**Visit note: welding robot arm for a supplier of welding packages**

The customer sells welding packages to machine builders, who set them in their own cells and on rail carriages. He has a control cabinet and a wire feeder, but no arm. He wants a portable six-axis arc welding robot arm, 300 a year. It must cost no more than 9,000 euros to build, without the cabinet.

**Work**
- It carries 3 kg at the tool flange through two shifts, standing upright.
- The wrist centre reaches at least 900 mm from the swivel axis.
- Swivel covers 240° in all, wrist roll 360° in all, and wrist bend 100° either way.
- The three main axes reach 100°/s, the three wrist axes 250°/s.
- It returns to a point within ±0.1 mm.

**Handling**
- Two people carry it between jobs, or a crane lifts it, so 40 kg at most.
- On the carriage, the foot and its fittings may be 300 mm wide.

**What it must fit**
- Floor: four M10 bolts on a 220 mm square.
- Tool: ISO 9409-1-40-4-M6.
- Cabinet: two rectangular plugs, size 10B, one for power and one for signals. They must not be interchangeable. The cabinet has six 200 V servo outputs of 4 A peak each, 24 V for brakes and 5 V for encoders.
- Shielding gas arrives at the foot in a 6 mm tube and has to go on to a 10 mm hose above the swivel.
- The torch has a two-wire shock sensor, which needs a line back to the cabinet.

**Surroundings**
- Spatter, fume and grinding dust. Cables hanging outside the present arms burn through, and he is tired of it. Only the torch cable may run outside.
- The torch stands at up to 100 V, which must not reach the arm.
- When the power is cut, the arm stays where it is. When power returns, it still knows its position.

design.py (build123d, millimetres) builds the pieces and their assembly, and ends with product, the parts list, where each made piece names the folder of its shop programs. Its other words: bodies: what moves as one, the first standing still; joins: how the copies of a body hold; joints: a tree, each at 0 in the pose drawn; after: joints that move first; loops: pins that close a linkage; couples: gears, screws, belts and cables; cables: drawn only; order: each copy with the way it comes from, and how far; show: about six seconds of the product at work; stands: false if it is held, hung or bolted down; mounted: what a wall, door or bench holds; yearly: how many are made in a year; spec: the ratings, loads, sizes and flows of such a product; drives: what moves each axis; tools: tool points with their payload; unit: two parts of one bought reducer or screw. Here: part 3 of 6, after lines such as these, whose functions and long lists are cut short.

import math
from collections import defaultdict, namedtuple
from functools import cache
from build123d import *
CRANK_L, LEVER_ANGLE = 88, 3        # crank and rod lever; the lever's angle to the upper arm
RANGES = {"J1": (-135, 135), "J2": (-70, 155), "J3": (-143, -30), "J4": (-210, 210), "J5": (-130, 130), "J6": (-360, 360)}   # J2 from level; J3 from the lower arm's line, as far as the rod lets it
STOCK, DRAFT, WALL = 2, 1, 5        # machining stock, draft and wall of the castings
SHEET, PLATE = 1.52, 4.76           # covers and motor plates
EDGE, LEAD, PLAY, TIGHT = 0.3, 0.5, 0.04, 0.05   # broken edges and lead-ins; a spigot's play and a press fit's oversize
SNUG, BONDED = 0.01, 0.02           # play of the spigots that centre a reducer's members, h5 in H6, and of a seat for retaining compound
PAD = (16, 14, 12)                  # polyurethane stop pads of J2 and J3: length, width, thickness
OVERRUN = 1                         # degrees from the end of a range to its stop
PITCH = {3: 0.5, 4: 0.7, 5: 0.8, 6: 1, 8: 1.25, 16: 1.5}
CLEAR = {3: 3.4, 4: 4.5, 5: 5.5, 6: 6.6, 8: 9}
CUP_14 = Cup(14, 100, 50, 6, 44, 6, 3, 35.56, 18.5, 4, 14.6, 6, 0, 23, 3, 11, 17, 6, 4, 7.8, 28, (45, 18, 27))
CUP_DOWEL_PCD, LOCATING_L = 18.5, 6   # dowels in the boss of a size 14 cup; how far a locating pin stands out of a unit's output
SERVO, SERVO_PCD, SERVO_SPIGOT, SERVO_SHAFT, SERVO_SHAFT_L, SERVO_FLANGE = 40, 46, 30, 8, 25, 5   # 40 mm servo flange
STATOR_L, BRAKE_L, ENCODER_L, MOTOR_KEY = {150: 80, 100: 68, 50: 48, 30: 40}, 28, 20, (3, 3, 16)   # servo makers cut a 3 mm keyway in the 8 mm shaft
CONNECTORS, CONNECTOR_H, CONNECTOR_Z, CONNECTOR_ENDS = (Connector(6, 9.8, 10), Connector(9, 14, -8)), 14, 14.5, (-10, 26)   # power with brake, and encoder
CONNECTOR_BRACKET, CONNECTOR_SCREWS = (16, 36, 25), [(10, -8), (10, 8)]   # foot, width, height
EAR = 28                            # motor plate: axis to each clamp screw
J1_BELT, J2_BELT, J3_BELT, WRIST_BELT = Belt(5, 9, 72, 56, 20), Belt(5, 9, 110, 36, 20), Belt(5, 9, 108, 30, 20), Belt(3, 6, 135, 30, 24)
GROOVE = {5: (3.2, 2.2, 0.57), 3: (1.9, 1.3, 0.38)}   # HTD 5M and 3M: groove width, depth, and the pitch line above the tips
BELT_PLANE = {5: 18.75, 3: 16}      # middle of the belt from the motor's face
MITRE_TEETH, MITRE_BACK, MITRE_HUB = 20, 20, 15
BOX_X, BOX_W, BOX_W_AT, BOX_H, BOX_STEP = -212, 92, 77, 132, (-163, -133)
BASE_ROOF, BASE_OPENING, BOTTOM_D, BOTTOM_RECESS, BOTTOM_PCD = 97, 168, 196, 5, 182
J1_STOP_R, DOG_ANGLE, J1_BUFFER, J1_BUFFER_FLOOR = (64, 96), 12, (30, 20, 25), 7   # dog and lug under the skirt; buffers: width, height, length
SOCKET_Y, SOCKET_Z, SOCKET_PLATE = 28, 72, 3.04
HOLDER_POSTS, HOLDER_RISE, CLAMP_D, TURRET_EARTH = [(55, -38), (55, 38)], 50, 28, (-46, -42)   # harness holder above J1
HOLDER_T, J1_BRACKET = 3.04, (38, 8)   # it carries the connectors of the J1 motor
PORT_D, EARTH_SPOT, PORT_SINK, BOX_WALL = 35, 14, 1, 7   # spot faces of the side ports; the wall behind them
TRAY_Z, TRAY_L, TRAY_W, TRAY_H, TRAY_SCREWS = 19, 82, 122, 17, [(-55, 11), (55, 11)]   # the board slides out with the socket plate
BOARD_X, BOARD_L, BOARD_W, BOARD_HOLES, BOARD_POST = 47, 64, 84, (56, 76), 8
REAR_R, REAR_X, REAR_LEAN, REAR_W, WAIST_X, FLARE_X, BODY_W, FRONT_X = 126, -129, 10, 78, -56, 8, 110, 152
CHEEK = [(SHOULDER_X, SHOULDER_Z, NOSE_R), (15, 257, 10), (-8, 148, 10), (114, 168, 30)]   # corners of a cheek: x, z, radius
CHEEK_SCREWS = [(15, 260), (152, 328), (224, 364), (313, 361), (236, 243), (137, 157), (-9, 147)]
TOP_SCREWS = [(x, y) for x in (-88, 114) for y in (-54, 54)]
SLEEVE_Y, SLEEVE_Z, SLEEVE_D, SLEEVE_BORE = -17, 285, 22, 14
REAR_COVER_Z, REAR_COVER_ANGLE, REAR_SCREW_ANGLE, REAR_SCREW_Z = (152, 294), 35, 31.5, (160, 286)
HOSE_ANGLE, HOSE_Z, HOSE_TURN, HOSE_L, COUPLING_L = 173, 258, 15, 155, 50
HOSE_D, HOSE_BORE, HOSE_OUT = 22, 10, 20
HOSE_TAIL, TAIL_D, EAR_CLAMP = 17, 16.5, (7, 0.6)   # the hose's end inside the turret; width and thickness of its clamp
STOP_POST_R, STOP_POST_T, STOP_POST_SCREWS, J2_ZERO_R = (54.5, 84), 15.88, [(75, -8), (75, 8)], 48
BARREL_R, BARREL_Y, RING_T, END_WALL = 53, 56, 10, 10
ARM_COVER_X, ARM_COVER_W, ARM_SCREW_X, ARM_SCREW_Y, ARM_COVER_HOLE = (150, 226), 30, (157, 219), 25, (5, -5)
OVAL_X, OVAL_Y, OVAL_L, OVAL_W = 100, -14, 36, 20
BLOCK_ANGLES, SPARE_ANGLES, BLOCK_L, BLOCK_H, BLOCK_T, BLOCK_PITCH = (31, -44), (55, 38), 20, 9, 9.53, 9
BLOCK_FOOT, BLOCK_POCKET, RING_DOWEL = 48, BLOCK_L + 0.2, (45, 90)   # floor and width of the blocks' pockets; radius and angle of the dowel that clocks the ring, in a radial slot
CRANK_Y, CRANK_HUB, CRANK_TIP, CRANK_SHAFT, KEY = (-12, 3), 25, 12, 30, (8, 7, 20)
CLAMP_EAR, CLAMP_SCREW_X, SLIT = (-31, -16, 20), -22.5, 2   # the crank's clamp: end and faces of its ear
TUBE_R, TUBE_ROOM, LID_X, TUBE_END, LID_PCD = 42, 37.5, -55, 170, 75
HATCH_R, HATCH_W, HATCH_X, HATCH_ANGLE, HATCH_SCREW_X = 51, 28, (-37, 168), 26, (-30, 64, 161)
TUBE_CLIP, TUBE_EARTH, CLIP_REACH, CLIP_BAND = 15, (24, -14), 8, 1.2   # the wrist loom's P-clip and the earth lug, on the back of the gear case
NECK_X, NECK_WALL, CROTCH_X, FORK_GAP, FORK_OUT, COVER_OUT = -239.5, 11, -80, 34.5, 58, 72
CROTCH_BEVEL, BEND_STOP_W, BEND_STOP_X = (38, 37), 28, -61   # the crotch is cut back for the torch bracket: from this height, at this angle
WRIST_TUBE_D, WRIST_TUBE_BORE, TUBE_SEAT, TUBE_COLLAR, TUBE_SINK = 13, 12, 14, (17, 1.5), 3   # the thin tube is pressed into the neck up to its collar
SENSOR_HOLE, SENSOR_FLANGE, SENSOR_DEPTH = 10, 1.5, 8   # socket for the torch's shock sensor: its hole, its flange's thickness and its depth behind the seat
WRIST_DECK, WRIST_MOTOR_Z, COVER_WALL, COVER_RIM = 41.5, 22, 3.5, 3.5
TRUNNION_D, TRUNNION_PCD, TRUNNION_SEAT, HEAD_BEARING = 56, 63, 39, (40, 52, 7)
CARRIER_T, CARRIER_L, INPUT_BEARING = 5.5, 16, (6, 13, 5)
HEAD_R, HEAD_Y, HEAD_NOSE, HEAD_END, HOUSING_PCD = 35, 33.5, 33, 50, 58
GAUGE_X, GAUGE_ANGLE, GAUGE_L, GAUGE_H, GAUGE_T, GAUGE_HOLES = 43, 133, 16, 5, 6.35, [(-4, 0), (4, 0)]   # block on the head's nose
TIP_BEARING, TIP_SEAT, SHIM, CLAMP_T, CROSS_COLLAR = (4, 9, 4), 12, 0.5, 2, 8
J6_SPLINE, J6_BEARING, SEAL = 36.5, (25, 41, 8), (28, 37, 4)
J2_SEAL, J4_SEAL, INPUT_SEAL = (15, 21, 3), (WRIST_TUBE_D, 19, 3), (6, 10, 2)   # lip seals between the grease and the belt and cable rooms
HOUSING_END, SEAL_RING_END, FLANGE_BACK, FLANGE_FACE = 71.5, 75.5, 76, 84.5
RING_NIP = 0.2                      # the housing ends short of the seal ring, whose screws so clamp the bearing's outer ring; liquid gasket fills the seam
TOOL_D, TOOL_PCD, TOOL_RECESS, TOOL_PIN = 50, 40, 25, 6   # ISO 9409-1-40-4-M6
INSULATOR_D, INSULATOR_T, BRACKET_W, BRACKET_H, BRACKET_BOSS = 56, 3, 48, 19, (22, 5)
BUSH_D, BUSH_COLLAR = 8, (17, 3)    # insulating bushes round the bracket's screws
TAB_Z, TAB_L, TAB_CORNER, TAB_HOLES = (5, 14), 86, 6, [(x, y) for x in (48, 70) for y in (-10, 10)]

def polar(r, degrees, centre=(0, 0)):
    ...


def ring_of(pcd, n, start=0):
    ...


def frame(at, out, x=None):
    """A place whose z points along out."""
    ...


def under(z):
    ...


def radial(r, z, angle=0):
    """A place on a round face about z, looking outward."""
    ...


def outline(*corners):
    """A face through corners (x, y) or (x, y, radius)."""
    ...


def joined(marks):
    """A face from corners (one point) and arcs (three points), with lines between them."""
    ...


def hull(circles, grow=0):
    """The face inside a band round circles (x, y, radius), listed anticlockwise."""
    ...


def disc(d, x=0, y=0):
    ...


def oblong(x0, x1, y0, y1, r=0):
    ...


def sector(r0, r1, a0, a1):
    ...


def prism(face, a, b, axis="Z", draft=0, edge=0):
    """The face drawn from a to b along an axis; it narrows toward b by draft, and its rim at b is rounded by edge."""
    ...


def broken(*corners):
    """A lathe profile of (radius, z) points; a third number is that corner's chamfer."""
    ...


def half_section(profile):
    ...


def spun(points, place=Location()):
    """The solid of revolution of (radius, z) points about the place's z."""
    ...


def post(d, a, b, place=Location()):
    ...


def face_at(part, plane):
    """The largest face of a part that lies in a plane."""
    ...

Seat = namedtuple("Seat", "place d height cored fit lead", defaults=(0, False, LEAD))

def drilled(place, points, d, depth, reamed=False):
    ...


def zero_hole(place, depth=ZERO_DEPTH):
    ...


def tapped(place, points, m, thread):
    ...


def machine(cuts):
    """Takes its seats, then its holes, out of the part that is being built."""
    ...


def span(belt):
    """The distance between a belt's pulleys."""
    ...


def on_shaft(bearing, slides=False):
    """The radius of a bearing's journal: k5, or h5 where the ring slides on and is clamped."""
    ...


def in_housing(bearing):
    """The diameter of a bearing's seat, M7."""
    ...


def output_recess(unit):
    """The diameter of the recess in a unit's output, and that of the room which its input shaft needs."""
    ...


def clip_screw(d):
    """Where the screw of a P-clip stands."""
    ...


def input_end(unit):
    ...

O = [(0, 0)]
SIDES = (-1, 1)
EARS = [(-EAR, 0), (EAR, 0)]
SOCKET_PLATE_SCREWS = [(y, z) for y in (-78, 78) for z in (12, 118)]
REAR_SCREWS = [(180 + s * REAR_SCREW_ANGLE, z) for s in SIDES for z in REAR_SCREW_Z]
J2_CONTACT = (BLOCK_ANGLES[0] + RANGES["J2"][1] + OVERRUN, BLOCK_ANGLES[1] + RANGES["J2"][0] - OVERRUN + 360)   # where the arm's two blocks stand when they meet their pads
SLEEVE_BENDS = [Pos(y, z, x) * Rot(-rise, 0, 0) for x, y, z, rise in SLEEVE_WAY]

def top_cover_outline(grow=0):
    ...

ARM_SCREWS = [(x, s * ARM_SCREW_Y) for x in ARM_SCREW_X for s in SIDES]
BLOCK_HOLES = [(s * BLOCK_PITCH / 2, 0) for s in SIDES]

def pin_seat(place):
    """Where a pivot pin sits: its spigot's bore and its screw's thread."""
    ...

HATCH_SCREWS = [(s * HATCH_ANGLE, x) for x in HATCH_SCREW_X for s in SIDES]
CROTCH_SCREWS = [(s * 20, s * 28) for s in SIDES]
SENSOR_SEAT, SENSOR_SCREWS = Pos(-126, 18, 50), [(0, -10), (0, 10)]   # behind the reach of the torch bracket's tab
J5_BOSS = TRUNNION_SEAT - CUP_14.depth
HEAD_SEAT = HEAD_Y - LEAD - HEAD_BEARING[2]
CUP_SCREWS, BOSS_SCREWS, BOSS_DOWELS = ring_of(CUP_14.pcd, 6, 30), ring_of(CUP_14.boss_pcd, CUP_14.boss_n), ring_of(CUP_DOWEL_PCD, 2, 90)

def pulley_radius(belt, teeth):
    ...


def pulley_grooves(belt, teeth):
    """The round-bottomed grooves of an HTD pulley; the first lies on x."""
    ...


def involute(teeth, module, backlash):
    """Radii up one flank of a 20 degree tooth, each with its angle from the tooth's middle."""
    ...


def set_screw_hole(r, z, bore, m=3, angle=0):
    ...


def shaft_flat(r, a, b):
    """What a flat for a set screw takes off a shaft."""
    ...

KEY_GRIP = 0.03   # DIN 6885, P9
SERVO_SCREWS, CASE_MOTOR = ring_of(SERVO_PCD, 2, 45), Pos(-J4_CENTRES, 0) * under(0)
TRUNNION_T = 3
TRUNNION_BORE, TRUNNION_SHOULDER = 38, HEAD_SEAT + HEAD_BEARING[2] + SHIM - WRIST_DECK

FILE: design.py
TRUNNION = broken((TRUNNION_BORE / 2, HEAD_SEAT - WRIST_DECK), ((HEAD_BEARING[0] - BONDED) / 2, HEAD_SEAT - WRIST_DECK, LEAD), ((HEAD_BEARING[0] - BONDED) / 2, TRUNNION_SHOULDER), (21.75, TRUNNION_SHOULDER), (21.75, HEAD_Y + LEAD - WRIST_DECK),
                  ((TRUNNION_D - SNUG) / 2, HEAD_Y + LEAD - WRIST_DECK, LEAD), ((TRUNNION_D - SNUG) / 2, 0), (34.5, 0, EDGE), (34.5, TRUNNION_T, EDGE), (27.5, TRUNNION_T), (27.5, 5.5, EDGE),
                  (CUP_14.od / 2, 5.5, LEAD), (CUP_14.od / 2, TRUNNION_SEAT - WRIST_DECK), (TRUNNION_BORE / 2, TRUNNION_SEAT - WRIST_DECK, EDGE))
TRUNNION_CUTS = [*drilled(Pos(0, 0, TRUNNION_T), [*ring_of(TRUNNION_PCD, 6, 30), (TRUNNION_PCD / 2, 0)], CLEAR[3], TRUNNION_T + 1),   # the seventh lets the zero pin through
                 *tapped(Pos(0, 0, TRUNNION_SEAT - WRIST_DECK), CUP_SCREWS, 3, 6.2)]


@cache
def make_trunnion():
    with BuildPart() as p:
        revolve(half_section(TRUNNION))
        machine(TRUNNION_CUTS)
    return p.part


CARRIER = broken((in_housing(INPUT_BEARING) / 2, 0, EDGE), ((CUP_14.od - SNUG) / 2, 0, LEAD), ((CUP_14.od - SNUG) / 2, CARRIER_T, LEAD), (8.5, CARRIER_T), (8.5, CARRIER_L, LEAD), (in_housing(INPUT_BEARING) / 2, CARRIER_L, EDGE),
                 (in_housing(INPUT_BEARING) / 2, CARRIER_L - INPUT_BEARING[2]), (INPUT_SEAL[1] / 2, CARRIER_L - INPUT_BEARING[2], EDGE), (INPUT_SEAL[1] / 2, INPUT_BEARING[2]), (in_housing(INPUT_BEARING) / 2, INPUT_BEARING[2]))
CARRIER_CUTS = drilled(Pos(0, 0, CARRIER_T), CUP_SCREWS, CLEAR[3], CARRIER_T + 1)


@cache
def make_bearing_carrier():
    with BuildPart() as p:
        revolve(half_section(CARRIER))
        machine(CARRIER_CUTS)
    return p.part


SHAFT_R = INPUT_BEARING[0] / 2
HUB_Z = CUP_14.w + CARRIER_L + SHIM          # where the pulley or mitre gear sits on a cup set's input
WRIST_PULLEY_W, WRIST_PULLEY_HUB = 7.5, 5
BEND_SHAFT_END, TWIST_SHAFT_END = HUB_Z + WRIST_PULLEY_HUB, HUB_Z + 12


def input_shaft_profile(end):
    return broken((0, -CUP_14.hub), (SHAFT_R, -CUP_14.hub, EDGE), (SHAFT_R, end, EDGE), (0, end))


def input_shaft_flats(end):
    return [(-CUP_14.hub, LEAD), (HUB_Z, end)]


def input_shaft(end):
    with BuildPart() as p:
        revolve(half_section(input_shaft_profile(end)))
        add([shaft_flat(SHAFT_R, *ends) for ends in input_shaft_flats(end)], mode=Mode.SUBTRACT)
    return p.part


@cache
def make_bend_shaft():
    return input_shaft(BEND_SHAFT_END)


@cache
def make_twist_shaft():
    return input_shaft(TWIST_SHAFT_END)


CROSS_END = TRUNNION_SEAT + BEND_SHAFT_END
CROSS_SHAFT = broken((0, -TIP_SEAT - TIP_BEARING[2] + 0.3), (TIP_BEARING[0] / 2, -TIP_SEAT - TIP_BEARING[2] + 0.3, EDGE), (TIP_BEARING[0] / 2, -TIP_SEAT), (2.6, -TIP_SEAT), (2.6, 6), (SHAFT_R, 7), (SHAFT_R, MITRE_BACK),
                     (CROSS_COLLAR / 2, MITRE_BACK), (CROSS_COLLAR / 2, TRUNNION_SEAT), (SHAFT_R, TRUNNION_SEAT), (SHAFT_R, CROSS_END, EDGE), (0, CROSS_END))
CROSS_FLATS = [(MITRE_BACK - 7.5, MITRE_BACK - 0.5), (CROSS_END - WRIST_PULLEY_HUB, CROSS_END)]


@cache
def make_cross_shaft():
    with BuildPart() as p:
        revolve(half_section(CROSS_SHAFT))
        add([shaft_flat(SHAFT_R, *ends) for ends in CROSS_FLATS], mode=Mode.SUBTRACT)
    return p.part


WRIST_TIP = pulley_radius(WRIST_BELT, WRIST_BELT.big)
WRIST_PULLEY = broken((9.25, -WRIST_PULLEY_W, EDGE), (WRIST_TIP, -WRIST_PULLEY_W), (WRIST_TIP, 0), (12, 0), (12, WRIST_PULLEY_HUB, LEAD), (SHAFT_R, WRIST_PULLEY_HUB, EDGE), (SHAFT_R, 0), (9.25, 0))
WRIST_PULLEY_CUTS = set_screw_hole(12, WRIST_PULLEY_HUB / 2, 2 * SHAFT_R)


@cache
def make_wrist_pulley():
    with BuildPart() as p:
        revolve(half_section(WRIST_PULLEY))
        extrude(pulley_grooves(WRIST_BELT, WRIST_BELT.big), -WRIST_PULLEY_W, mode=Mode.SUBTRACT)
        machine(WRIST_PULLEY_CUTS)
    return p.part


CLAMP_PILOT = CUP_14.boss_t + J5_BOSS - TIP_SEAT - TIP_BEARING[2]
CLAMP_RING = broken((3, -CLAMP_PILOT), ((CUP_14.bore - SNUG) / 2, -CLAMP_PILOT, LEAD), ((CUP_14.bore - SNUG) / 2, 0), (CUP_14.boss_d / 2, 0, EDGE), (CUP_14.boss_d / 2, CLAMP_T, EDGE), (0, CLAMP_T), (0, 1.5 - CLAMP_PILOT), (3, 1.5 - CLAMP_PILOT))
CLAMP_RING_CUTS = drilled(Pos(0, 0, CLAMP_T), BOSS_SCREWS, 4.3, CLAMP_T + 1)


@cache
def make_clamp_ring():
    with BuildPart() as p:
        revolve(half_section(CLAMP_RING))
        machine(CLAMP_RING_CUTS)
    return p.part


J6_BEARING_AT = J6_SPLINE + CUP_14.w + CUP_14.depth + SHEET
J6_BEARING_END = J6_BEARING_AT + J6_BEARING[2]
HOUSING_SCREWS = ring_of(HOUSING_PCD, 6, 30)
BEARING_HOUSING = broken((19, HEAD_END - 2, EDGE), ((CUP_14.od - SNUG) / 2, HEAD_END - 2, LEAD), ((CUP_14.od - SNUG) / 2, HEAD_END), (HEAD_NOSE, HEAD_END, EDGE), (HEAD_NOSE, HOUSING_END - RING_NIP, 0.8),
                         (in_housing(J6_BEARING) / 2, HOUSING_END - RING_NIP, LEAD), (in_housing(J6_BEARING) / 2, J6_BEARING_AT), (19, J6_BEARING_AT))
BEARING_HOUSING_CUTS = [*drilled(Pos(0, 0, HOUSING_END), HOUSING_SCREWS, CLEAR[3], HOUSING_END - HEAD_END + 1), *zero_hole(radial(HEAD_NOSE, HOUSING_END - 4))]
SEAL_RING = broken((17.75, J6_BEARING_END), ((in_housing(J6_BEARING) - PLAY) / 2, J6_BEARING_END, EDGE), ((in_housing(J6_BEARING) - PLAY) / 2, HOUSING_END), (HEAD_NOSE, HOUSING_END, 0.8), (HEAD_NOSE, SEAL_RING_END, 0.8),
                   (SEAL[1] / 2, SEAL_RING_END, EDGE), (SEAL[1] / 2, SEAL_RING_END - SEAL[2]), (17.75, SEAL_RING_END - SEAL[2]))
SEAL_RING_CUTS = drilled(Pos(0, 0, SEAL_RING_END), HOUSING_SCREWS, CLEAR[3], SEAL_RING_END - HOUSING_END + 1)


@cache
def make_bearing_housing():
    with BuildPart() as p:
        revolve(half_section(BEARING_HOUSING))
        machine(BEARING_HOUSING_CUTS)
    return p.part


@cache
def make_seal_ring():
    with BuildPart() as p:
        revolve(half_section(SEAL_RING))
        machine(SEAL_RING_CUTS)
    return p.part


TOOL_SCREWS, TOOL_DOWEL = ring_of(TOOL_PCD, 4, 45), [(TOOL_PCD / 2, 0)]
TOOL_FLANGE = broken((CUP_14.bore / 2, J6_BEARING_AT + 0.1, EDGE), (on_shaft(J6_BEARING, True), J6_BEARING_AT + 0.1, LEAD), (on_shaft(J6_BEARING, True), J6_BEARING_END), (SEAL[0] / 2, J6_BEARING_END, EDGE), (SEAL[0] / 2, FLANGE_BACK),
                     (TOOL_D / 2, FLANGE_BACK, EDGE), (TOOL_D / 2, FLANGE_FACE, LEAD), (TOOL_RECESS / 2, FLANGE_FACE, LEAD), (TOOL_RECESS / 2, FLANGE_FACE - 4), (CUP_14.bore / 2, FLANGE_FACE - 4))
TOOL_FLANGE_CUTS = [*tapped(Pos(0, 0, FLANGE_FACE), TOOL_SCREWS, 6, 10.5), *drilled(Pos(0, 0, FLANGE_FACE), TOOL_DOWEL, TOOL_PIN, 5.8, True),
                    *tapped(under(J6_BEARING_AT + 0.1), BOSS_SCREWS, CUP_14.boss_m, 7), *drilled(under(J6_BEARING_AT + 0.1), BOSS_DOWELS, 3, 4, True), *zero_hole(radial(TOOL_D / 2, (FLANGE_BACK + FLANGE_FACE) / 2, 90))]


@cache
def make_tool_flange():
    with BuildPart() as p:
        revolve(half_section(TOOL_FLANGE))
        machine(TOOL_FLANGE_CUTS)
    return p.part


# ================================================================ milled pieces
CRANK_T, KEYWAY_TOP = CRANK_Y[1] - CRANK_Y[0], CRANK_SHAFT / 2 + 3.3
CLAMP_SEAT = frame((CLAMP_SCREW_X, CLAMP_EAR[2], CRANK_T / 2), (0, 1, 0))
CRANK_CUTS = [Seat(Pos(0, 0, -LEAD), CRANK_SHAFT, CRANK_T + LEAD, 0, True), Seat(under(LEAD), CRANK_SHAFT, LEAD, CRANK_SHAFT - 1, True), *pin_seat(Pos(0, CRANK_L, CRANK_T)),
              *drilled(CLAMP_SEAT, O, CLEAR[8], CLAMP_EAR[2] - SLIT / 2), *tapped(CLAMP_SEAT * Pos(0, 0, -CLAMP_EAR[2]), O, 8, 2.5 - CLAMP_EAR[1])]   # the clamp carries the torque; the key only clocks the crank


def crank_outline():
    end, foot, top = CLAMP_EAR
    with BuildSketch() as blank:
        add([disc(2 * CRANK_HUB) - oblong(end, 0, top, CRANK_HUB), hull([(0, y, CRANK_TIP) for y in (0, CRANK_L)]), outline((end, foot, 2), (0, foot), (0, top), (end, top, 1))])
        fillet([v for v in blank.vertices() if abs(v.X - CRANK_TIP) < 1e-3 and v.Y < CRANK_HUB], 12)
        fillet([v for v in blank.vertices() if abs(v.X + CRANK_TIP) < 1e-3 and v.Y < CRANK_HUB], 3.5)
    return blank.sketch.face()


@cache
def make_crank():
    with BuildPart() as p:
        extrude(crank_outline(), CRANK_T, dir=(0, 0, 1))
        extrude(oblong(0, KEYWAY_TOP, -KEY[0] / 2, KEY[0] / 2), CRANK_T, mode=Mode.SUBTRACT)   # DIN 6885
        extrude(oblong(CLAMP_EAR[0], 0, -SLIT / 2, SLIT / 2), CRANK_T, mode=Mode.SUBTRACT)
        machine(CRANK_CUTS)
    return p.part


BRACKET_BLOCK = oblong(-BRACKET_W / 2, BRACKET_W / 2, -BRACKET_W / 2, BRACKET_W / 2, 3)
TAB = outline((0, -BRACKET_W / 2), (TAB_L - TAB_CORNER, -BRACKET_W / 2), (TAB_L, TAB_CORNER - BRACKET_W / 2), (TAB_L, BRACKET_W / 2 - TAB_CORNER), (TAB_L - TAB_CORNER, BRACKET_W / 2), (0, BRACKET_W / 2))
TAB_GROOVE, TAB_GROOVE_DEPTH = [(36, 0, 2), (TAB_L - 8, 0, 2)], 1.5
BRACKET_CUTS = [*drilled(Pos(0, 0, BRACKET_H), TOOL_SCREWS, BUSH_D + 0.1, BRACKET_H + 1), *drilled(under(0), TOOL_DOWEL, TOOL_PIN + 0.1, 6),
                Seat(Pos(0, 0, BRACKET_H + BRACKET_BOSS[1] - 2), 15, 2), *tapped(Pos(0, 0, TAB_Z[1]), TAB_HOLES, 5, TAB_Z[1] - TAB_Z[0] + 1.6)]

@cache
def make_torch_bracket():
    with BuildPart() as p:
        extrude(BRACKET_BLOCK, BRACKET_H)
        extrude(Pos(0, 0, TAB_Z[0]) * TAB, TAB_Z[1] - TAB_Z[0])
        extrude(disc(BRACKET_BOSS[0]), BRACKET_H + BRACKET_BOSS[1])
        extrude(Pos(0, 0, TAB_Z[1]) * hull(TAB_GROOVE), -TAB_GROOVE_DEPTH, mode=Mode.SUBTRACT)
        machine(BRACKET_CUTS)
    return p.part


INSULATOR_CUTS = [*drilled(Pos(0, 0, INSULATOR_T), TOOL_SCREWS, BUSH_D + 0.1, INSULATOR_T + 1), *drilled(Pos(0, 0, INSULATOR_T), TOOL_DOWEL, TOOL_PIN + 0.2, INSULATOR_T + 1)]
INSULATOR = broken((0, 0), (INSULATOR_D / 2, 0, EDGE), (INSULATOR_D / 2, INSULATOR_T, EDGE), (0, INSULATOR_T))


@cache
def make_insulator():
    with BuildPart() as p:
        revolve(half_section(INSULATOR))
        machine(INSULATOR_CUTS)
    return p.part


# ================================================================ sheet and plate
def pierced(face, *holes):
    """A laser-cut blank: the face less round holes (diameter, points) and other faces."""
    with BuildSketch() as blank:
        add(face)
        for hole in holes:
            if isinstance(hole, tuple):
                with Locations(*hole[1]):
                    Circle(hole[0] / 2, mode=Mode.SUBTRACT)
            else:
                add(hole, mode=Mode.SUBTRACT)
    return blank.sketch.face()


def plate(blank, thickness, cuts=(), chamfered=()):
    """chamfered: the planes of those faces whose rim is broken."""
    with BuildPart() as p:
        extrude(blank, thickness, dir=(0, 0, 1))
        for plane in chamfered:
            chamfer(face_at(p.part, plane).outer_wire().edges(), EDGE)
        machine(cuts)
    return p.part


SHEET_TOP, SHEET_BOTTOM = Plane.XY.offset(SHEET), Plane.XY
SOCKET_SCREWS = [(a * 16, b * 41.5) for a in SIDES for b in SIDES]   # housing size 10B
SOCKET_PLATE_CUTS = [b for s in SIDES for b in tapped(Pos(s * SOCKET_Y, SOCKET_Z, SOCKET_PLATE), SOCKET_SCREWS, 3, SOCKET_PLATE + 1)] + tapped(Pos(0, TRAY_Z, SOCKET_PLATE), TRAY_SCREWS, 3, SOCKET_PLATE + 1)
BOARD_SCREWS = [(a * BOARD_HOLES[0] / 2, b * BOARD_HOLES[1] / 2) for a in SIDES for b in SIDES]
MOTOR_PLATE_CUTS = tapped(Pos(0, 0, PLATE), SERVO_SCREWS, 4, PLATE + 1.4)
HOLDER_BRACKET = Pos(*J1_BRACKET, HOLDER_T) * Rot(0, 0, -90)
HOLDER_CUTS = tapped(HOLDER_BRACKET, CONNECTOR_SCREWS, 3, HOLDER_T + 1)
BOARD_POSTS, CLINCH_HOLE = [(BOARD_X + x, y) for x, y in BOARD_SCREWS], 4.2
TRAY_FLANGE_HOLES = [(CLEAR[3], TRAY_SCREWS), (CLEAR[4], [(s * SOCKET_Y + y, SOCKET_Z + z - TRAY_Z) for s in SIDES for y, z in SOCKET_SCREWS if z < 0])]   # its own screws, and room for the sockets'


def socket_plate_blank():
    return pierced(oblong(3 - BOX_W, BOX_W - 3, 3, BOX_H - 3, 11), (CLEAR[4], SOCKET_PLATE_SCREWS), *[Pos(s * SOCKET_Y, SOCKET_Z) * oblong(-18, 18, -33, 33, 2) for s in SIDES])


def bottom_plate_blank():
    return pierced(disc(BOTTOM_D), (CLEAR[4], ring_of(BOTTOM_PCD, 4, 45)))


def top_cover_blank():
    return pierced(top_cover_outline(-1), (CLEAR[4], TOP_SCREWS))


def cheek_cover_blank():
    return pierced(hull(CHEEK, -0.8), (CLEAR[4], CHEEK_SCREWS))


def arm_cover_blank():
    return pierced(oblong(0, ARM_COVER_X[1] - ARM_COVER_X[0], -ARM_COVER_W, ARM_COVER_W, 4), (CLEAR[3], [(x - ARM_COVER_X[0], y) for x, y in ARM_SCREWS]), (3, [ARM_COVER_HOLE]))


def lid_blank():
    return pierced(disc(2 * TUBE_R), (CLEAR[3], ring_of(LID_PCD, 4)))


def crotch_plate_blank():
    return pierced(oblong(-27, 27, -36, 36, 5), (CLEAR[3], CROTCH_SCREWS))


def harness_holder_blank():
    return pierced(hull([(0, 0, CLAMP_D / 2 + 6), *[(*p, 6) for p in HOLDER_POSTS]]), (CLAMP_D, O), (CLEAR[4], HOLDER_POSTS))


def joint_spacer_blank():
    return pierced(disc(29), (CUP_14.bore + 0.1, O))


def stop_block_blank():
    top = BARREL_R + BLOCK_H
    return outline((BLOCK_FOOT, BLOCK_L / 2, 2), (BLOCK_FOOT, -BLOCK_L / 2, 2), (top, -BLOCK_L / 2), (top, BLOCK_L / 2))


def gauge_block_blank():
    return (oblong(HEAD_NOSE - GAUGE_H, HEAD_NOSE + GAUGE_H, -GAUGE_L / 2, GAUGE_L / 2, 1) - disc(2 * HEAD_NOSE)).face()


def post_flank(side, u):
    """A point on a flank of the stop post, u out from the shoulder along the block that meets this flank."""
    angle = side * (J2_CONTACT[1] - J2_CONTACT[0]) / 2
    return polar(BLOCK_L / 2 + PAD[2], angle - side * 90, polar(u, angle))


def stop_post_blank():
    nose, back = post_flank(1, STOP_POST_R[0] - 4), post_flank(1, STOP_POST_R[1] - 16)
    return outline(*[(x, s * y, 1) for s in SIDES for x, y in (nose, back, (STOP_POST_R[1], back[1]))[::-s]])


def motor_plate_blank(slide):
    """slide: half the travel of its slots, along x and y."""
    w, ear = SERVO / 2 + 0.5, 9 if slide[1] else 7
    corners = [(EAR + 7, -ear, 3), (EAR + 7, ear, 3), (w, ear + 3, 2), (w, w, 3)]
    corners = [(w, -w, 3), (w, -ear - 3, 2), *corners]
    slots = [hull([(x - slide[0], -slide[1], CLEAR[4] / 2), (x + slide[0], slide[1], CLEAR[4] / 2)]) for x, _ in EARS]
    return pierced(outline(*corners, *[(-x, -y, r) for x, y, r in corners]), (SERVO_SPIGOT + 0.3, O), *slots)


STOP_BLOCK_CUTS = drilled(radial(BARREL_R + BLOCK_H, BLOCK_T / 2), BLOCK_HOLES, CLEAR[4], BARREL_R + BLOCK_H - BLOCK_FOOT + 1)
GAUGE_BLOCK_CUTS = drilled(radial(HEAD_NOSE + GAUGE_H, GAUGE_T / 2), GAUGE_HOLES, CLEAR[3], GAUGE_H + 1)
STOP_POST_CUTS = tapped(Pos(0, 0, STOP_POST_T), STOP_POST_SCREWS, 8, STOP_POST_T + 2.5)
JOINT_SPACER_CUTS = drilled(Pos(0, 0, SHEET), BOSS_SCREWS, 4.3, SHEET + 1) + drilled(Pos(0, 0, SHEET), BOSS_DOWELS, 3.2, SHEET + 1)
MAIN_SLIDE, WRIST_SLIDE = (0, 2), (1.5, 0)


@cache
def make_socket_plate():
    return plate(socket_plate_blank(), SOCKET_PLATE, SOCKET_PLATE_CUTS)


@cache
def make_bottom_plate():
    return plate(bottom_plate_blank(), SHEET)


@cache
def make_top_cover():
    return plate(top_cover_blank(), SHEET, chamfered=[SHEET_TOP])


@cache
def make_cheek_cover():
    return plate(cheek_cover_blank(), SHEET, chamfered=[SHEET_TOP, SHEET_BOTTOM])   # it fits either cheek


@cache
def make_arm_cover():
    return plate(arm_cover_blank(), SHEET)


@cache
def make_lid():
    return plate(lid_blank(), SHEET)


@cache
def make_crotch_plate():
    return plate(crotch_plate_blank(), SHEET)


@cache
def make_harness_holder():
    return plate(harness_holder_blank(), HOLDER_T, HOLDER_CUTS)


@cache
def make_joint_spacer():
    return plate(joint_spacer_blank(), SHEET, JOINT_SPACER_CUTS)


@cache
def make_stop_block():
    return plate(stop_block_blank(), BLOCK_T, STOP_BLOCK_CUTS)


@cache
def make_gauge_block():
    return plate(gauge_block_blank(), GAUGE_T, GAUGE_BLOCK_CUTS)


@cache
def make_stop_post():
    return plate(stop_post_blank(), STOP_POST_T, STOP_POST_CUTS)


@cache
def make_main_motor_plate():
    return plate(motor_plate_blank(MAIN_SLIDE), PLATE, MOTOR_PLATE_CUTS)


@cache
def make_wrist_motor_plate():
    return plate(motor_plate_blank(WRIST_SLIDE), PLATE, MOTOR_PLATE_CUTS)


@cache
def make_board_tray():
    with BuildPart() as p:
        add(prism(outline((0, 0, 2 * SHEET), (TRAY_L, 0), (TRAY_L, SHEET), (SHEET, SHEET, SHEET), (SHEET, TRAY_H), (0, TRAY_H)), -TRAY_W / 2, TRAY_W / 2, "Y"))
        fillet([e for e in p.edges() if abs(e.length - SHEET) < 1e-3], COVER_CORNER)
        machine(drilled(Pos(0, 0, SHEET), BOARD_POSTS, CLINCH_HOLE, SHEET) + [b for d, points in TRAY_FLANGE_HOLES for b in drilled(frame((SHEET, 0, 0), (1, 0, 0)), points, d, SHEET)])
    return p.part


def connector_window(connector):
    return oblong(-connector.width / 2 - 0.1, connector.width / 2 + 0.1, -CONNECTOR_H / 2 - 0.1, CONNECTOR_H / 2 + 0.1)


@cache
def make_connector_bracket():
    foot, width, height = CONNECTOR_BRACKET
    with BuildPart() as p:
        add(prism(outline((0, 0, 2 * SHEET), (foot, 0), (foot, SHEET), (SHEET, SHEET, SHEET), (SHEET, height), (0, height)), -width / 2, width / 2, "Y"))
        fillet([e for e in p.edges() if abs(e.length - SHEET) < 1e-3], SHEET)
        add([prism(Pos(c.y, CONNECTOR_Z) * connector_window(c), 0, SHEET, "X") for c in CONNECTORS], mode=Mode.SUBTRACT)
        machine(drilled(Pos(0, 0, SHEET), CONNECTOR_SCREWS, CLEAR[3], SHEET))
    return p.part


# A cover rolled about z: inner radius, half its angle, its ends, and holes (diameter, angle, z).
Rolled = namedtuple("Rolled", "r angle ends holes")
COVER_CORNER = 4
REAR_COVER = Rolled(REAR_R, REAR_COVER_ANGLE, REAR_COVER_Z, [*[(CLEAR[4], a - 180, z) for a, z in REAR_SCREWS], (HOSE_D, HOSE_ANGLE - 180, HOSE_Z)])
HATCH = Rolled(HATCH_R, math.degrees(math.asin(HATCH_W / HATCH_R)), (HATCH_X[0] + 1, HATCH_X[1] - 1), [(CLEAR[3], a, x) for a, x in HATCH_SCREWS])


def rolled(cover):
    with BuildPart() as p:
        extrude(Pos(0, 0, cover.ends[0]) * sector(cover.r, cover.r + SHEET, -cover.angle, cover.angle), cover.ends[1] - cover.ends[0])
        fillet([e for e in p.edges() if abs(e.length - SHEET) < 1e-3], COVER_CORNER)
        add([post(d, -3, 3, radial(cover.r, z, a)) for d, a, z in cover.holes], mode=Mode.SUBTRACT)
    return p.part


@cache
def make_rear_cover():
    return rolled(REAR_COVER)


@cache
def make_hatch():
    return rolled(HATCH)


BOARD_T = 1.6
ENCODER_PLUGS, TRUNK_PLUG, CELL_X = [(-23, 22.5 - 9 * k) for k in range(6)], (2, 15.5), 21
CELL_PEGS = [(CELL_X + 6 * s, 23.2 * s) for s in SIDES]   # holder for an AA cell


@cache
def make_backup_board():
    return plate(pierced(oblong(-BOARD_L / 2, BOARD_L / 2, -BOARD_W / 2, BOARD_W / 2, 2), (3.2, BOARD_SCREWS), (2.6, CELL_PEGS)), BOARD_T)


# ================================================================ bought parts
HEADS = {"ISO4762": {3: (5.5, 3, 2.5), 4: (7, 4, 3), 5: (8.5, 5, 4), 6: (10, 6, 5), 8: (13, 8, 6)}, "ISO7380": {3: (5.7, 1.65, 2), 4: (7.6, 2.2, 2.5), 6: (10.5, 3.3, 4)}}   # across, high, key
SET_SCREW_KEY = {3: 1.5, 4: 2, 5: 2.5}


def hexagon(across):
    return outline(*ring_of(across / math.cos(math.radians(30)), 6))


def sleeve(bore, d, a, b, edge=0):
    return spun(broken(*[(r / 2, z, edge)[:3 if edge else 2] for r, z in ((bore, a), (d, a), (d, b), (bore, b))]))


@cache
def make_screw(kind, m, length):
    d, h, key = HEADS[kind][m] if kind in HEADS else (m, 0, SET_SCREW_KEY[m])
    head = {"ISO4762": [(d / 2, 0), (d / 2, 0.9 * h), (0.45 * d, h)], "ISO7380": [(d / 2, 0), (d / 2, 0.2 * h), (0.42 * d, 0.65 * h), (0.3 * d, h)], "ISO4026": []}[kind]
    with BuildPart() as p:
        revolve(half_section([(0, -length), (0.38 * m, -length), (m / 2, 0.12 * m - length), (m / 2, 0), *head, (0, h)]))
        extrude(Pos(0, 0, h) * hexagon(key), -0.5 * m if h != 0 and kind == "ISO4762" else -0.4 * m, mode=Mode.SUBTRACT)
    return p.part


@cache
def make_ring(bore, d, thickness):
    """A washer, shim or spacer."""
    return sleeve(bore, d, 0, thickness)


@cache
def make_outer_ring(size):
    bore, d, w = size
    inside = (bore + 0.35 * (d - bore)) / 2
    return spun(broken((inside, 0), (d / 2, 0, EDGE), (d / 2, w, EDGE), (inside, w)))


@cache
def make_inner_ring(size):
    bore, d, w = size
    return sleeve(bore, bore + 0.32 * (d - bore), 0, w)


@cache
def make_shaft_seal(size):
    bore, d, w = size
    t = 0.3 * w
    return spun([(bore / 2, 0.2 * w), (bore / 2 + t, 0.15 * w), (bore / 2 + t, 0.75 * w), (d / 2 - t, 0.75 * w), (d / 2 - t, 0), (d / 2 - EDGE, 0), (d / 2, EDGE), (d / 2, w), (bore / 2 + w / 8, w), (bore / 2, w / 2)])


@cache
def make_dowel(d, length):
    return spun(broken((0, 0), ((d + 0.01) / 2, 0, d / 12), ((d + 0.01) / 2, length, d / 12), (0, length)))


@cache
def make_locating_pin(m):
    r = (m + 1 - PLAY / 2) / 2
    with BuildPart() as p:
        revolve(half_section(broken((0, -m), (m / 2, -m, EDGE), (m / 2, 0), (r, 0), (r, LOCATING_L - 1.5), (r - 0.5, LOCATING_L), (0, LOCATING_L))))
        extrude(Pos(0, 0, LOCATING_L) * hexagon(SET_SCREW_KEY[m + 1]), -2.5, mode=Mode.SUBTRACT)
    return p.part


@cache
def make_key(size):
    width, height, length = size
    return prism(hull([(0, s * (length - width) / 2, width / 2) for s in SIDES]), 0, height)


def standoff_threads(m, length):
    return [{"male": True, "d": m, "pitch": PITCH[m], "from": [0, 0, 0], "to": [0, 0, -2 * m]}, {"male": False, "d": m, "pitch": PITCH[m], "from": [0, 0, length], "to": [0, 0, length - 2.5 * m]}]


@cache
def make_standoff(m, length):
    with BuildPart() as p:
        extrude(hexagon(HEADS["ISO4762"][m][0]), length)
        extrude(disc(m), -2 * m)
        add(post(m, length - 2.5 * m, length), mode=Mode.SUBTRACT)
    return p.part


# ---------------------------------------------------------------- servo motors
CORNER_FLAT, OUTLET_R, OUTLET_ANGLE, ROTOR_D = 19.2, 22.5, 135, 22
MOTOR_KEY_Z, MOTOR_KEY_FLOOR, MOTOR_KEYWAY_TOP = 14, SERVO_SHAFT / 2 - 1.8, SERVO_SHAFT / 2 + 1.4   # DIN 6885


def servo_can(a, b):
    """A length of the motor's body, with its corners cut back for the flange screws."""
    return prism(oblong(-SERVO / 2, SERVO / 2, -SERVO / 2, SERVO / 2), a, b) & Rot(0, 0, 45) * prism(oblong(-CORNER_FLAT, CORNER_FLAT, -CORNER_FLAT, CORNER_FLAT), a, b)


def outlet(watts, encoder):
    """The place of the outlet for power and brake, or for the encoder, and the end of its grommet. The wrist motors' leads leave toward the shaft, the others' sideways."""
    place = radial(OUTLET_R, -STATOR_L[watts] - BRAKE_L - ENCODER_L / 2 if encoder else 6 - STATOR_L[watts], OUTLET_ANGLE)
    return place, place * Rot(-90, 0, 0) * Pos(0, 0, 8) if watts == 30 else place * Pos(0, 0, 3.5)


def lead_outlet(watts, encoder):
    place, end = outlet(watts, encoder)
    return [place * prism(oblong(-3.5, 3.5, -5, 5, 1), -4.5, 1.5), post(6, -(end.position - place.position).length, 0, end)]


@cache
def make_stator(watts):
    with BuildPart() as p:
        extrude(pierced(oblong(-SERVO / 2, SERVO / 2, -SERVO / 2, SERVO / 2, 3), (CLEAR[4], SERVO_SCREWS)), -SERVO_FLANGE)
        extrude(disc(SERVO_SPIGOT), 2.5)
        add([servo_can(-STATOR_L[watts], -SERVO_FLANGE), *lead_outlet(watts, False)])
        add([post(ROTOR_D + 0.6, 6 - STATOR_L[watts], -9), post(SERVO_SHAFT + 0.06, -STATOR_L[watts], 3)], mode=Mode.SUBTRACT)
    return p.part


@cache
def make_rotor(watts):
    rear = -STATOR_L[watts]
    with BuildPart() as p:
        extrude(Pos(0, 0, SERVO_SHAFT_L) * disc(SERVO_SHAFT), rear - BRAKE_L - 8 - SERVO_SHAFT_L)
        add([post(ROTOR_D, rear + 6.1, -9.1), post(30, rear - 9, rear - 6), post(24, rear - BRAKE_L - 8, rear - BRAKE_L - 7)])   # magnets, brake disc, code disc
        keyway = radial(MOTOR_KEY_FLOOR, MOTOR_KEY_Z) * make_key((MOTOR_KEY[0] - KEY_GRIP, *MOTOR_KEY[1:]))
        add(keyway if watts >= 100 else shaft_flat(SERVO_SHAFT / 2, 5, SERVO_SHAFT_L), mode=Mode.SUBTRACT)
    return p.part


@cache
def make_brake(watts):
    rear = -STATOR_L[watts]
    with BuildPart() as p:
        add(servo_can(rear - BRAKE_L, rear))
        add([post(31, rear - 9.2, rear - 5.8), post(SERVO_SHAFT + 1, rear - BRAKE_L, rear)], mode=Mode.SUBTRACT)
    return p.part


@cache
def make_encoder(watts):
    front = -STATOR_L[watts] - BRAKE_L
    with BuildPart() as p:
        add([servo_can(front - ENCODER_L, front), *lead_outlet(watts, True)])
        add(post(32, front - 9, front), mode=Mode.SUBTRACT)
    return p.part


MOTOR_HUB_Z, MOTOR_HUB_R, MOTOR_SCREW_Z = 5.5, 9.5, 9


def motor_pulley_cuts():
    return [b for angle in (0, 90) for b in set_screw_hole(MOTOR_HUB_R, MOTOR_SCREW_Z, SERVO_SHAFT, 3, angle)]


@cache
def make_motor_pulley(belt):
    tip, a, b = pulley_radius(belt, belt.small), *(BELT_PLANE[belt.pitch] + s * (belt.width + 0.6) / 2 for s in SIDES)
    with BuildPart() as p:
        add(post(2 * tip, a, b))
        extrude([Pos(0, 0, a) * g for g in pulley_grooves(belt, belt.small)], b - a, mode=Mode.SUBTRACT)
        add([post(2 * tip + 4, a - 1, a), post(2 * tip + 4, b, b + 1), post(2 * MOTOR_HUB_R, MOTOR_HUB_Z, a)])
        add(post(SERVO_SHAFT, 0, SERVO_SHAFT_L), mode=Mode.SUBTRACT)
        if belt is not WRIST_BELT:
            extrude(oblong(0, MOTOR_KEYWAY_TOP, -MOTOR_KEY[0] / 2, MOTOR_KEY[0] / 2), SERVO_SHAFT_L, mode=Mode.SUBTRACT)
        machine(motor_pulley_cuts())
    return p.part


def belt_point(belt, s, out):
    """The point s along the pitch line from behind the large pulley, and out from it."""
    r1, r2, c = belt.big * belt.pitch / math.tau, belt.small * belt.pitch / math.tau, span(belt)
    length, normal = belt.teeth * belt.pitch, math.acos((r1 - r2) / c)
    s, side = (s % length, 1) if s % length <= length / 2 else (-s % length, -1)
    wrap, run = r1 * (math.pi - normal), c * math.sin(normal)
    if s <= wrap:
        x, y = polar(r1 + out, 180 - math.degrees(s / r1))
    elif s <= wrap + run:
        x, y = polar(s - wrap, math.degrees(normal) - 90, polar(r1 + out, math.degrees(normal)))
    else:
        x, y = polar(r2 + out, math.degrees((length / 2 - s) / r2), (c, 0))
    return x, side * y


@cache
def make_belt(belt):
    width, depth, rise = GROOVE[belt.pitch]
    back = hull([(0, 0, belt.big * belt.pitch / math.tau), (span(belt), 0, belt.small * belt.pitch / math.tau)], 2 * rise)
    teeth = [tuple(belt_point(belt, k * belt.pitch + f * (width / 2 - 0.15), 0.04 - rise - (f == 0) * (depth - 0.2)) for f in (-1, 0, 1)) for k in range(belt.teeth)]
    with BuildPart() as p:
        extrude(Face(back.outer_wire(), [joined(teeth).outer_wire()]), belt.width / 2, both=True)
    return p.part


# ---------------------------------------------------------------- strain wave reducers
UNIT_GAP, OUTPUT_Z = 0.45, 2.3


def unit_threads(unit):
    """Of the output and of the input."""
    flat = lambda cuts: [c._replace(depth=c.thread + 0.6) for c in cuts]
    return flat(tapped(Pos(0, 0, unit.out_z), ring_of(unit.out_pcd, unit.out_n), unit.out_m, 1.5 * unit.out_m)), flat(tapped(under(input_end(unit)), ring_of(unit.in_pcd, 6), 3, 4.5))


@cache
def make_unit_housing(unit):
    r, inner, top = unit.body / 2, unit.out_d / 2 + UNIT_GAP, unit.out_z - 1
    with BuildPart() as p:
        revolve(half_section(broken((unit.shaft / 2 + 0.03, UNIT_GAP - unit.depth), (unit.in_d / 2 + 1, UNIT_GAP - unit.depth), (unit.in_d / 2 + 1, -unit.depth), (r, -unit.depth, LEAD), (r, 0), (unit.od / 2, 0), (unit.od / 2, unit.flange),
                                    (r, unit.flange), (r, top, LEAD), (inner, top), (inner, 10), (inner - UNIT_GAP + 0.03, 10), (inner - UNIT_GAP + 0.03, OUTPUT_Z - 0.05), (unit.shaft / 2 + 0.03, OUTPUT_Z - 0.05))))
        with PolarLocations(unit.pcd / 2, unit.n):
            Hole(CLEAR[unit.m] / 2, unit.flange + 1)
    return p.part


@cache
def make_unit_output(unit):
    recess = output_recess(unit)[0] / 2
    with BuildPart() as p:
        revolve(half_section(broken((unit.shaft / 2 + UNIT_GAP, OUTPUT_Z), (unit.out_d / 2, OUTPUT_Z), (unit.out_d / 2, unit.out_z, 0.2), (recess, unit.out_z, 0.2), (recess, unit.out_z - 1), (unit.shaft / 2 + UNIT_GAP, unit.out_z - 1))))
        machine(unit_threads(unit)[0])
    return p.part


@cache
def make_unit_input(unit):
    end = input_end(unit)
    with BuildPart() as p:
        revolve(half_section(broken((unit.bore / 2, end), (unit.in_d / 2, end, EDGE), (unit.in_d / 2, UNIT_GAP - 0.05 - unit.depth), (unit.shaft / 2, UNIT_GAP - 0.05 - unit.depth), (unit.shaft / 2, unit.out_z + 1), (unit.bore / 2, unit.out_z + 1))))
        machine(unit_threads(unit)[1])
    return p.part


def generator_cuts(cup):
    """The hub points into the cup; its two set screws stand at a right angle."""
    return [b for angle in (0, 90) for b in set_screw_hole(cup.hub_d / 2, -cup.hub / 2, cup.shaft, cup.m, angle)]


@cache
def make_circular_spline(cup):
    with BuildPart() as p:
        add(sleeve(cup.pd + 0.06, cup.od, 0, cup.w, EDGE))
        with PolarLocations(cup.pcd / 2, cup.n, 180 / cup.n):
            Hole(CLEAR[cup.m] / 2, cup.w)
    return p.part


@cache
def make_flexspline(cup):
    r, floor = cup.pd / 2, cup.boss_t - cup.depth
    with BuildPart() as p:
        revolve(half_section(broken((cup.bore / 2, -cup.depth), (cup.boss_d / 2, -cup.depth), (cup.boss_d / 2, floor - 0.5), (r - 0.1, floor - 0.5), (r - 0.1, 0), (r, 0), (r, cup.w - 0.5), (r - 0.5, cup.w - 0.5), (r - 0.5, floor), (cup.bore / 2, floor, EDGE))))
        machine(drilled(Pos(0, 0, floor), ring_of(cup.boss_pcd, cup.boss_n), CLEAR[cup.boss_m], cup.boss_t + 1) + drilled(Pos(0, 0, floor), BOSS_DOWELS * (cup is CUP_14), 3, cup.boss_t + 1, True))
    return p.part


@cache
def make_wave_generator(cup):
    with BuildPart() as p:
        revolve(half_section([(cup.shaft / 2, -cup.hub), (cup.hub_d / 2, -cup.hub), (cup.hub_d / 2, 0.5), (cup.pd / 2 - 0.53, 0.5), (cup.pd / 2 - 0.53, cup.w - SHIM), (cup.shaft / 2, cup.w - SHIM)]))
        if cup.key:
            add(prism(oblong(0, cup.shaft / 2 + 1.8, -cup.key / 2, cup.key / 2), -cup.hub, cup.w), mode=Mode.SUBTRACT)
        machine(generator_cuts(cup))
    return p.part


MITRE_SCREW_Z = MITRE_BACK - 4
MITRE_CUTS = set_screw_hole(MITRE_HUB / 2, MITRE_SCREW_Z, 2 * SHAFT_R)


@cache
def make_mitre_gear():
    """Module 1, with the cones' apex at the origin and a tooth on x."""
    r, lean, inner = MITRE_TEETH / 2, math.sqrt(0.5), 0.66
    virtual = r / lean
    side = [polar(radius, 180 / (2 * virtual) - angle) for radius, angle in involute(2 * virtual, 1, 0.1)]
    side.append((side[-1][0] + 0.3, side[-1][1] + 0.15))
    gap = [Vector(r + (u - virtual) * lean, v, r - (u - virtual) * lean) for u, v in side + [(u, -v) for u, v in side[::-1]]]
    space = Solid.make_loft([Wire.make_polygon([g * f for g in gap]) for f in (inner - 0.1, 1.1)], ruled=True)
    with BuildPart() as p:
        revolve(half_section(broken((SHAFT_R, inner * (r + 1.3)), (inner * (r - 1.3), inner * (r + 1.3)), (inner * (r + lean), inner * (r - lean)), (r + lean, r - lean), (MITRE_HUB / 2, 2 * r - MITRE_HUB / 2), (MITRE_HUB / 2, MITRE_BACK), (SHAFT_R, MITRE_BACK, EDGE))))
        add([space.rotate(Axis.Z, 360 * (k + 0.5) / MITRE_TEETH) for k in range(MITRE_TEETH)], mode=Mode.SUBTRACT)
        machine(MITRE_CUTS)
    return p.part


# ---------------------------------------------------------------- fittings
SOCKET_FLANGE, SOCKET_H, SOCKET_BACK, CLIP_FLOOR, CONNECTOR_L = 5, 28, 16, 5, 50
POWER_PINS, SIGNAL_PINS = (1.6, (4.2, 6, 6, 7)), (2.5, (7, 7, 3, 6))   # a pin's diameter, and the grid: neither plug enters the other's socket
GAS_D, GAS_THREAD, ELBOW_MOUTH = 6, 16, (0, 18, -7.5)


@cache
def make_eyebolt():
    with BuildPart() as p:
        revolve(half_section([(0, -13), (4, -13), (4, 0), (10, 0), (10, 3), (7.5, 6), (0, 6)]))
        with Locations(Plane.XZ.location * Pos(0, 18)):
            Torus(14, 3.99)
    return p.part


@cache
def make_socket(pins):
    with BuildPart() as p:
        extrude(pierced(oblong(-21.5, 21.5, -46.5, 46.5, 4), (CLEAR[3], SOCKET_SCREWS)), SOCKET_FLANGE)
        extrude(oblong(-21.5, 21.5, -36.5, 36.5, 7), SOCKET_H)
        extrude(oblong(-17, 17, -28.5, 28.5, 2), -SOCKET_BACK)
        add([post(6, 0, 5, frame((s * 21, y, 17), (s, 0, 0))) for s in SIDES for y in (-20, 20)])   # pegs for the plug's levers
        add(prism(oblong(-18.5, 18.5, -33.5, 33.5, 4), 14, SOCKET_H).cut(prism(oblong(-15, 15, -25, 25, 2) - oblong(-13.5, 13.5, -23.5, 23.5, 1), 14, SOCKET_H - 2)), mode=Mode.SUBTRACT)
        with Locations((0, 0, 18)), GridLocations(*pins[1]):
            Cylinder(pins[0] / 2, 8)
    return p.part


@cache
def make_hole_plug():
    wall = BOX_WALL - PORT_SINK
    with BuildPart() as p:
        revolve(half_section([(11.2, -wall - 3), (12.1, -wall - 3), (13, -wall - 0.3), (12.45, -wall), (12.45, 0), (16.5, 0), (16.5, 1.2), (15, 2.2), (0, 2.2), (0, 0), (11.2, 0)]))
        add([Rot(0, 0, a) * prism(oblong(-14, 14, -1.5, 1.5), 0, -wall - 3) for a in range(0, 180, 45)], mode=Mode.SUBTRACT)
    return p.part


@cache
def make_gas_inlet():
    with BuildPart() as p:
        revolve(half_section([(0, -GAS_THREAD - 4), (6, -GAS_THREAD - 4), (6, -GAS_THREAD), (8, -GAS_THREAD), (8, 0), (15, 0), (15, 1.5), (6.6, 1.5), (6.6, 15), (0, 15)]))
        extrude(hexagon(19), 7)
        add([post(4, -20, 15), post(GAS_D, 2, 15), post(GAS_D, -GAS_THREAD - 4, -7)], mode=Mode.SUBTRACT)
    return p.part


@cache
def make_gas_elbow():
    _, reach, z = ELBOW_MOUTH
    socket = frame((0, 0, z), (0, 1, 0))
    with BuildPart() as p:
        revolve(half_section([(0, z - 7), (7, z - 7), (7, 0), (5.2, 0), (5.2, 5), (5.7, 5), (5.2, 8), (5.2, 11), (5.7, 11), (4.8, 15), (0, 15)]))
        add(post(12, 0, reach, socket))
        add([post(4, z - 2, 15), post(3.8, 0, reach, socket), post(GAS_D, reach - 12, reach, socket)], mode=Mode.SUBTRACT)
    return p.part


@cache
def make_hose_clamp():
    """Its ear is pinched shut, and draws the band into the rubber."""
    (width, t), r = EAR_CLAMP, TAIL_D / 2 - 0.2
    with BuildPart() as p:
        extrude([disc(2 * (r + t)), oblong(0, r + 2, -1.2, 1.2), oblong(r + 1.2, r + 3.6, -3.5, 3.5, 1.1)], width)
        extrude([disc(2 * r), oblong(r + 1.2 + t, r + 3.6 - t, t - 3.5, 3.5 - t, 0.5)], width, mode=Mode.SUBTRACT)
    return p.part


@cache
def make_nut(m, across, height):
    return prism(pierced(hexagon(across), (m, O)), 0, height)


@cache
def make_swivel_buffer():
    width, height, length = J1_BUFFER
    with BuildPart() as p:
        extrude(oblong(-width / 2, width / 2, -height / 2, height / 2, 2), length)
        add([post(CLEAR[5], 0, length), post(10.5, J1_BUFFER_FLOOR, length)], mode=Mode.SUBTRACT)
    return p.part


@cache
def make_stop_pad():
    return prism(oblong(-PAD[0] / 2, PAD[0] / 2, -PAD[1] / 2, PAD[1] / 2, 1), 0, PAD[2])


@cache
def make_bend_stop():
    """Its flanks lie as the side of the bearing housing does at either end of J5."""
    angle = RANGES["J5"][1] + OVERRUN
    height = lambda x: (HEAD_NOSE + x * math.sin(math.radians(angle))) / math.cos(math.radians(angle))
    foot, top = CROTCH_X + SHEET, CROTCH_X + SHEET + 5
    half = [(foot, height(top)), (top, height(top)), (BEND_STOP_X, height(BEND_STOP_X))]
    return prism(outline(*half, *[(x, -z) for x, z in half[::-1]]), -BEND_STOP_W / 2, BEND_STOP_W / 2, "Y")


@cache
def make_insulating_bush():
    (d, t), end = BUSH_COLLAR, 0.2 - BRACKET_H - INSULATOR_T
    return spun([(3.1, end), (BUSH_D / 2, end), (BUSH_D / 2, 0), (d / 2, 0), (d / 2, t), (3.1, t)])


@cache
def make_arm_connector():
    r = SLEEVE_BORE / 2
    return spun(broken((0, -CONNECTOR_L), (13, -CONNECTOR_L, 1), (13, -44), (15, -44, 1), (15, -26, 1), (13, -26), (13, 0, 1), (r + 1.2, 0), (r + 1.2, 4), (r + 1.5, 4), (r + 0.8, 8), (r, 8), (r, 0), (0, 0)))


@cache
def make_motor_connector(connector):
    """The harness's socket, with two ears that snap behind the bracket, and the motor's plug latched in it."""
    w, h, (rear, front) = connector.width / 2, CONNECTOR_H / 2, CONNECTOR_ENDS
    with BuildPart() as p:
        add([prism(oblong(-w, w, -h, h, 0.5), rear, front, "X"), prism(oblong(-w - 1.2, w + 1.2, -h - 1.2, h + 1.2, 1), SHEET, 14, "X")])
        add(prism(outline((9, h), (9, h + 4), (24, h + 4), (24, h + 3), (18, h + 3), (18, h)), -2.5, 2.5, "Y"))   # latch
        add([prism(oblong(rear + 2, SHEET, s * (w - 1.8), s * (w + 1)), -3, 3) for s in SIDES], mode=Mode.SUBTRACT)
        add([prism(outline(*[(x, s * y) for x, y in ((rear + 1, w - 0.8), (1, w - 0.8), (1, w), (0, w), (0, w + 0.6), (-4, w), (rear + 1, w))]), -2.5, 2.5) for s in SIDES])
    return p.part


@cache
def make_wrist_sleeve():
    return spun([(WRIST_TUBE_D / 2 - 0.2, -5.5), (8.5, -5.5), (8.5, 2), (7.5, 7), (5.6, 7), (5.6, 0), (WRIST_TUBE_D / 2 - 0.2, 0)])


@cache
def make_p_clip(d):
    r, (screw,) = d / 2 + CLIP_BAND, clip_screw(d)
    with BuildPart() as p:
        add([prism(disc(2 * r, 0, r + 0.01), -5, 5, "Y"), prism(oblong(0, screw[0] + 5, -5, 5), 0, 2 * CLIP_BAND)])
        add([prism(disc(d, 0, r), -5, 5, "Y"), post(4.4, 0, 5, Pos(*screw))], mode=Mode.SUBTRACT)
    return p.part


@cache
def make_cable_tie():
    """Drawn tight round the wrist loom and, on its x side, the J4 motor's two leads."""
    bundle = [(0, 0, 5.7), (6.7, -2, 2), (6.7, 2, 2)]
    with BuildPart() as p:
        extrude([hull(bundle, 1), oblong(9, 13, -2.2, 2.2, 0.5)], 1.8, both=True)
        extrude(hull(bundle), 1.8, both=True, mode=Mode.SUBTRACT)
    return p.part


@cache
def make_sensor_socket():
    """With its cap screwed on."""
    r = SENSOR_HOLE / 2 - 0.1
    with BuildPart() as p:
        extrude(pierced(hull([(0, -10, 3.5), (0, 0, 7), (0, 10, 3.5), (0, 0, 7)]), (CLEAR[3], SENSOR_SCREWS)), SENSOR_FLANGE)
        revolve(half_section([(0, -SENSOR_DEPTH), (r, -SENSOR_DEPTH), (r, 0), (5.5, 0), (5.5, 6), (6, 6), (6, 10), (0, 10)]))
    return p.part


@cache
def make_cable_sleeve():
    r, bore = SLEEVE_D / 2, SLEEVE_BORE / 2
    horn = lambda foot, tip: Solid.make_loft([Wire.make_circle(size, Plane(at)) for size, at in zip((foot, (foot + tip) / 2, tip), (Pos(0, 0, 3), *SLEEVE_BENDS))])
    with BuildPart() as p:
        revolve(half_section([(bore + 1, -WALL - 3), (r, -WALL - 3), (r + 1, -WALL), (r, -WALL), (r, 0), (r + 3, 0), (r + 3, 3, 1), (bore + 1, 3)]))
        add(horn(r + 1.5, bore + 3).cut(horn(bore + 1, bore)))
    return p.part


@cache
def make_harness_clamp():
    r = CLAMP_D / 2
    return spun([(10.7, -3), (r, -3), (r + 1.5, 0), (r, 0), (r, HOLDER_T), (r + 3, HOLDER_T), (r + 3, HOLDER_T + 3), (10.7, HOLDER_T + 3)])


@cache
def make_earth_lug(m):
    with BuildPart() as p:
        extrude(pierced(hull([(0, 0, m), (10, 0, 2.5)]), (m + 0.4, O)), 0.8)
        add(prism(pierced(disc(4.6, 0, 2.4), (3, [(0, 2.4)])), 10, 18, "X"))
    return p.part

@cache
def make_hose():
    r, bend = HOSE_D / 2, 14
    with BuildPart() as p:
        revolve(half_section([(0, -HOSE_TAIL), (TAIL_D / 2, -HOSE_TAIL), (TAIL_D / 2, -4.5), (r, -4.5), (r + 1.5, -2.3), (r, -2.3), (r, 0), (15, 0), (15, 2), (r, 3), (r, HOSE_OUT - bend), (0, HOSE_OUT - bend)]))
        add(post(HOSE_BORE, -HOSE_TAIL, HOSE_OUT - bend), mode=Mode.SUBTRACT)
        revolve(Pos(0, 0, HOSE_OUT - bend) * pierced(disc(HOSE_D), (HOSE_BORE, O)), Axis((bend, 0, HOSE_OUT - bend), (0, 1, 0)), 90)
        extrude(Plane.YZ.offset(bend).location * Pos(0, HOSE_OUT) * pierced(disc(HOSE_D), (HOSE_BORE, O)), HOSE_L + 12 - bend)
    return p.part


@cache
def make_oval_plug():
    ends = lambda inset: hull([(s * (OVAL_L - OVAL_W) / 2, 0, OVAL_W / 2 - inset) for s in SIDES])
    with BuildPart() as p:
        add([prism(ends(0), 0, 3, draft=20, edge=2.5), prism(ends(2), 0, -WALL), prism(ends(1.2), -WALL, -WALL - 2, draft=25)])
        add(prism(ends(4), -1, -WALL - 2), mode=Mode.SUBTRACT)
    return p.part


@cache
def make_hose_coupling():
    with BuildPart() as p:
        revolve(half_section(broken((11, 0), (15, 0, 1), (15, COUPLING_L - 8), (9, COUPLING_L - 6), (9, COUPLING_L), (6, COUPLING_L), (6, 12), (11, 12))))
        extrude(Pos(0, 0, 7) * pierced(hexagon(32), (24, O)), COUPLING_L - 17)
    return p.part
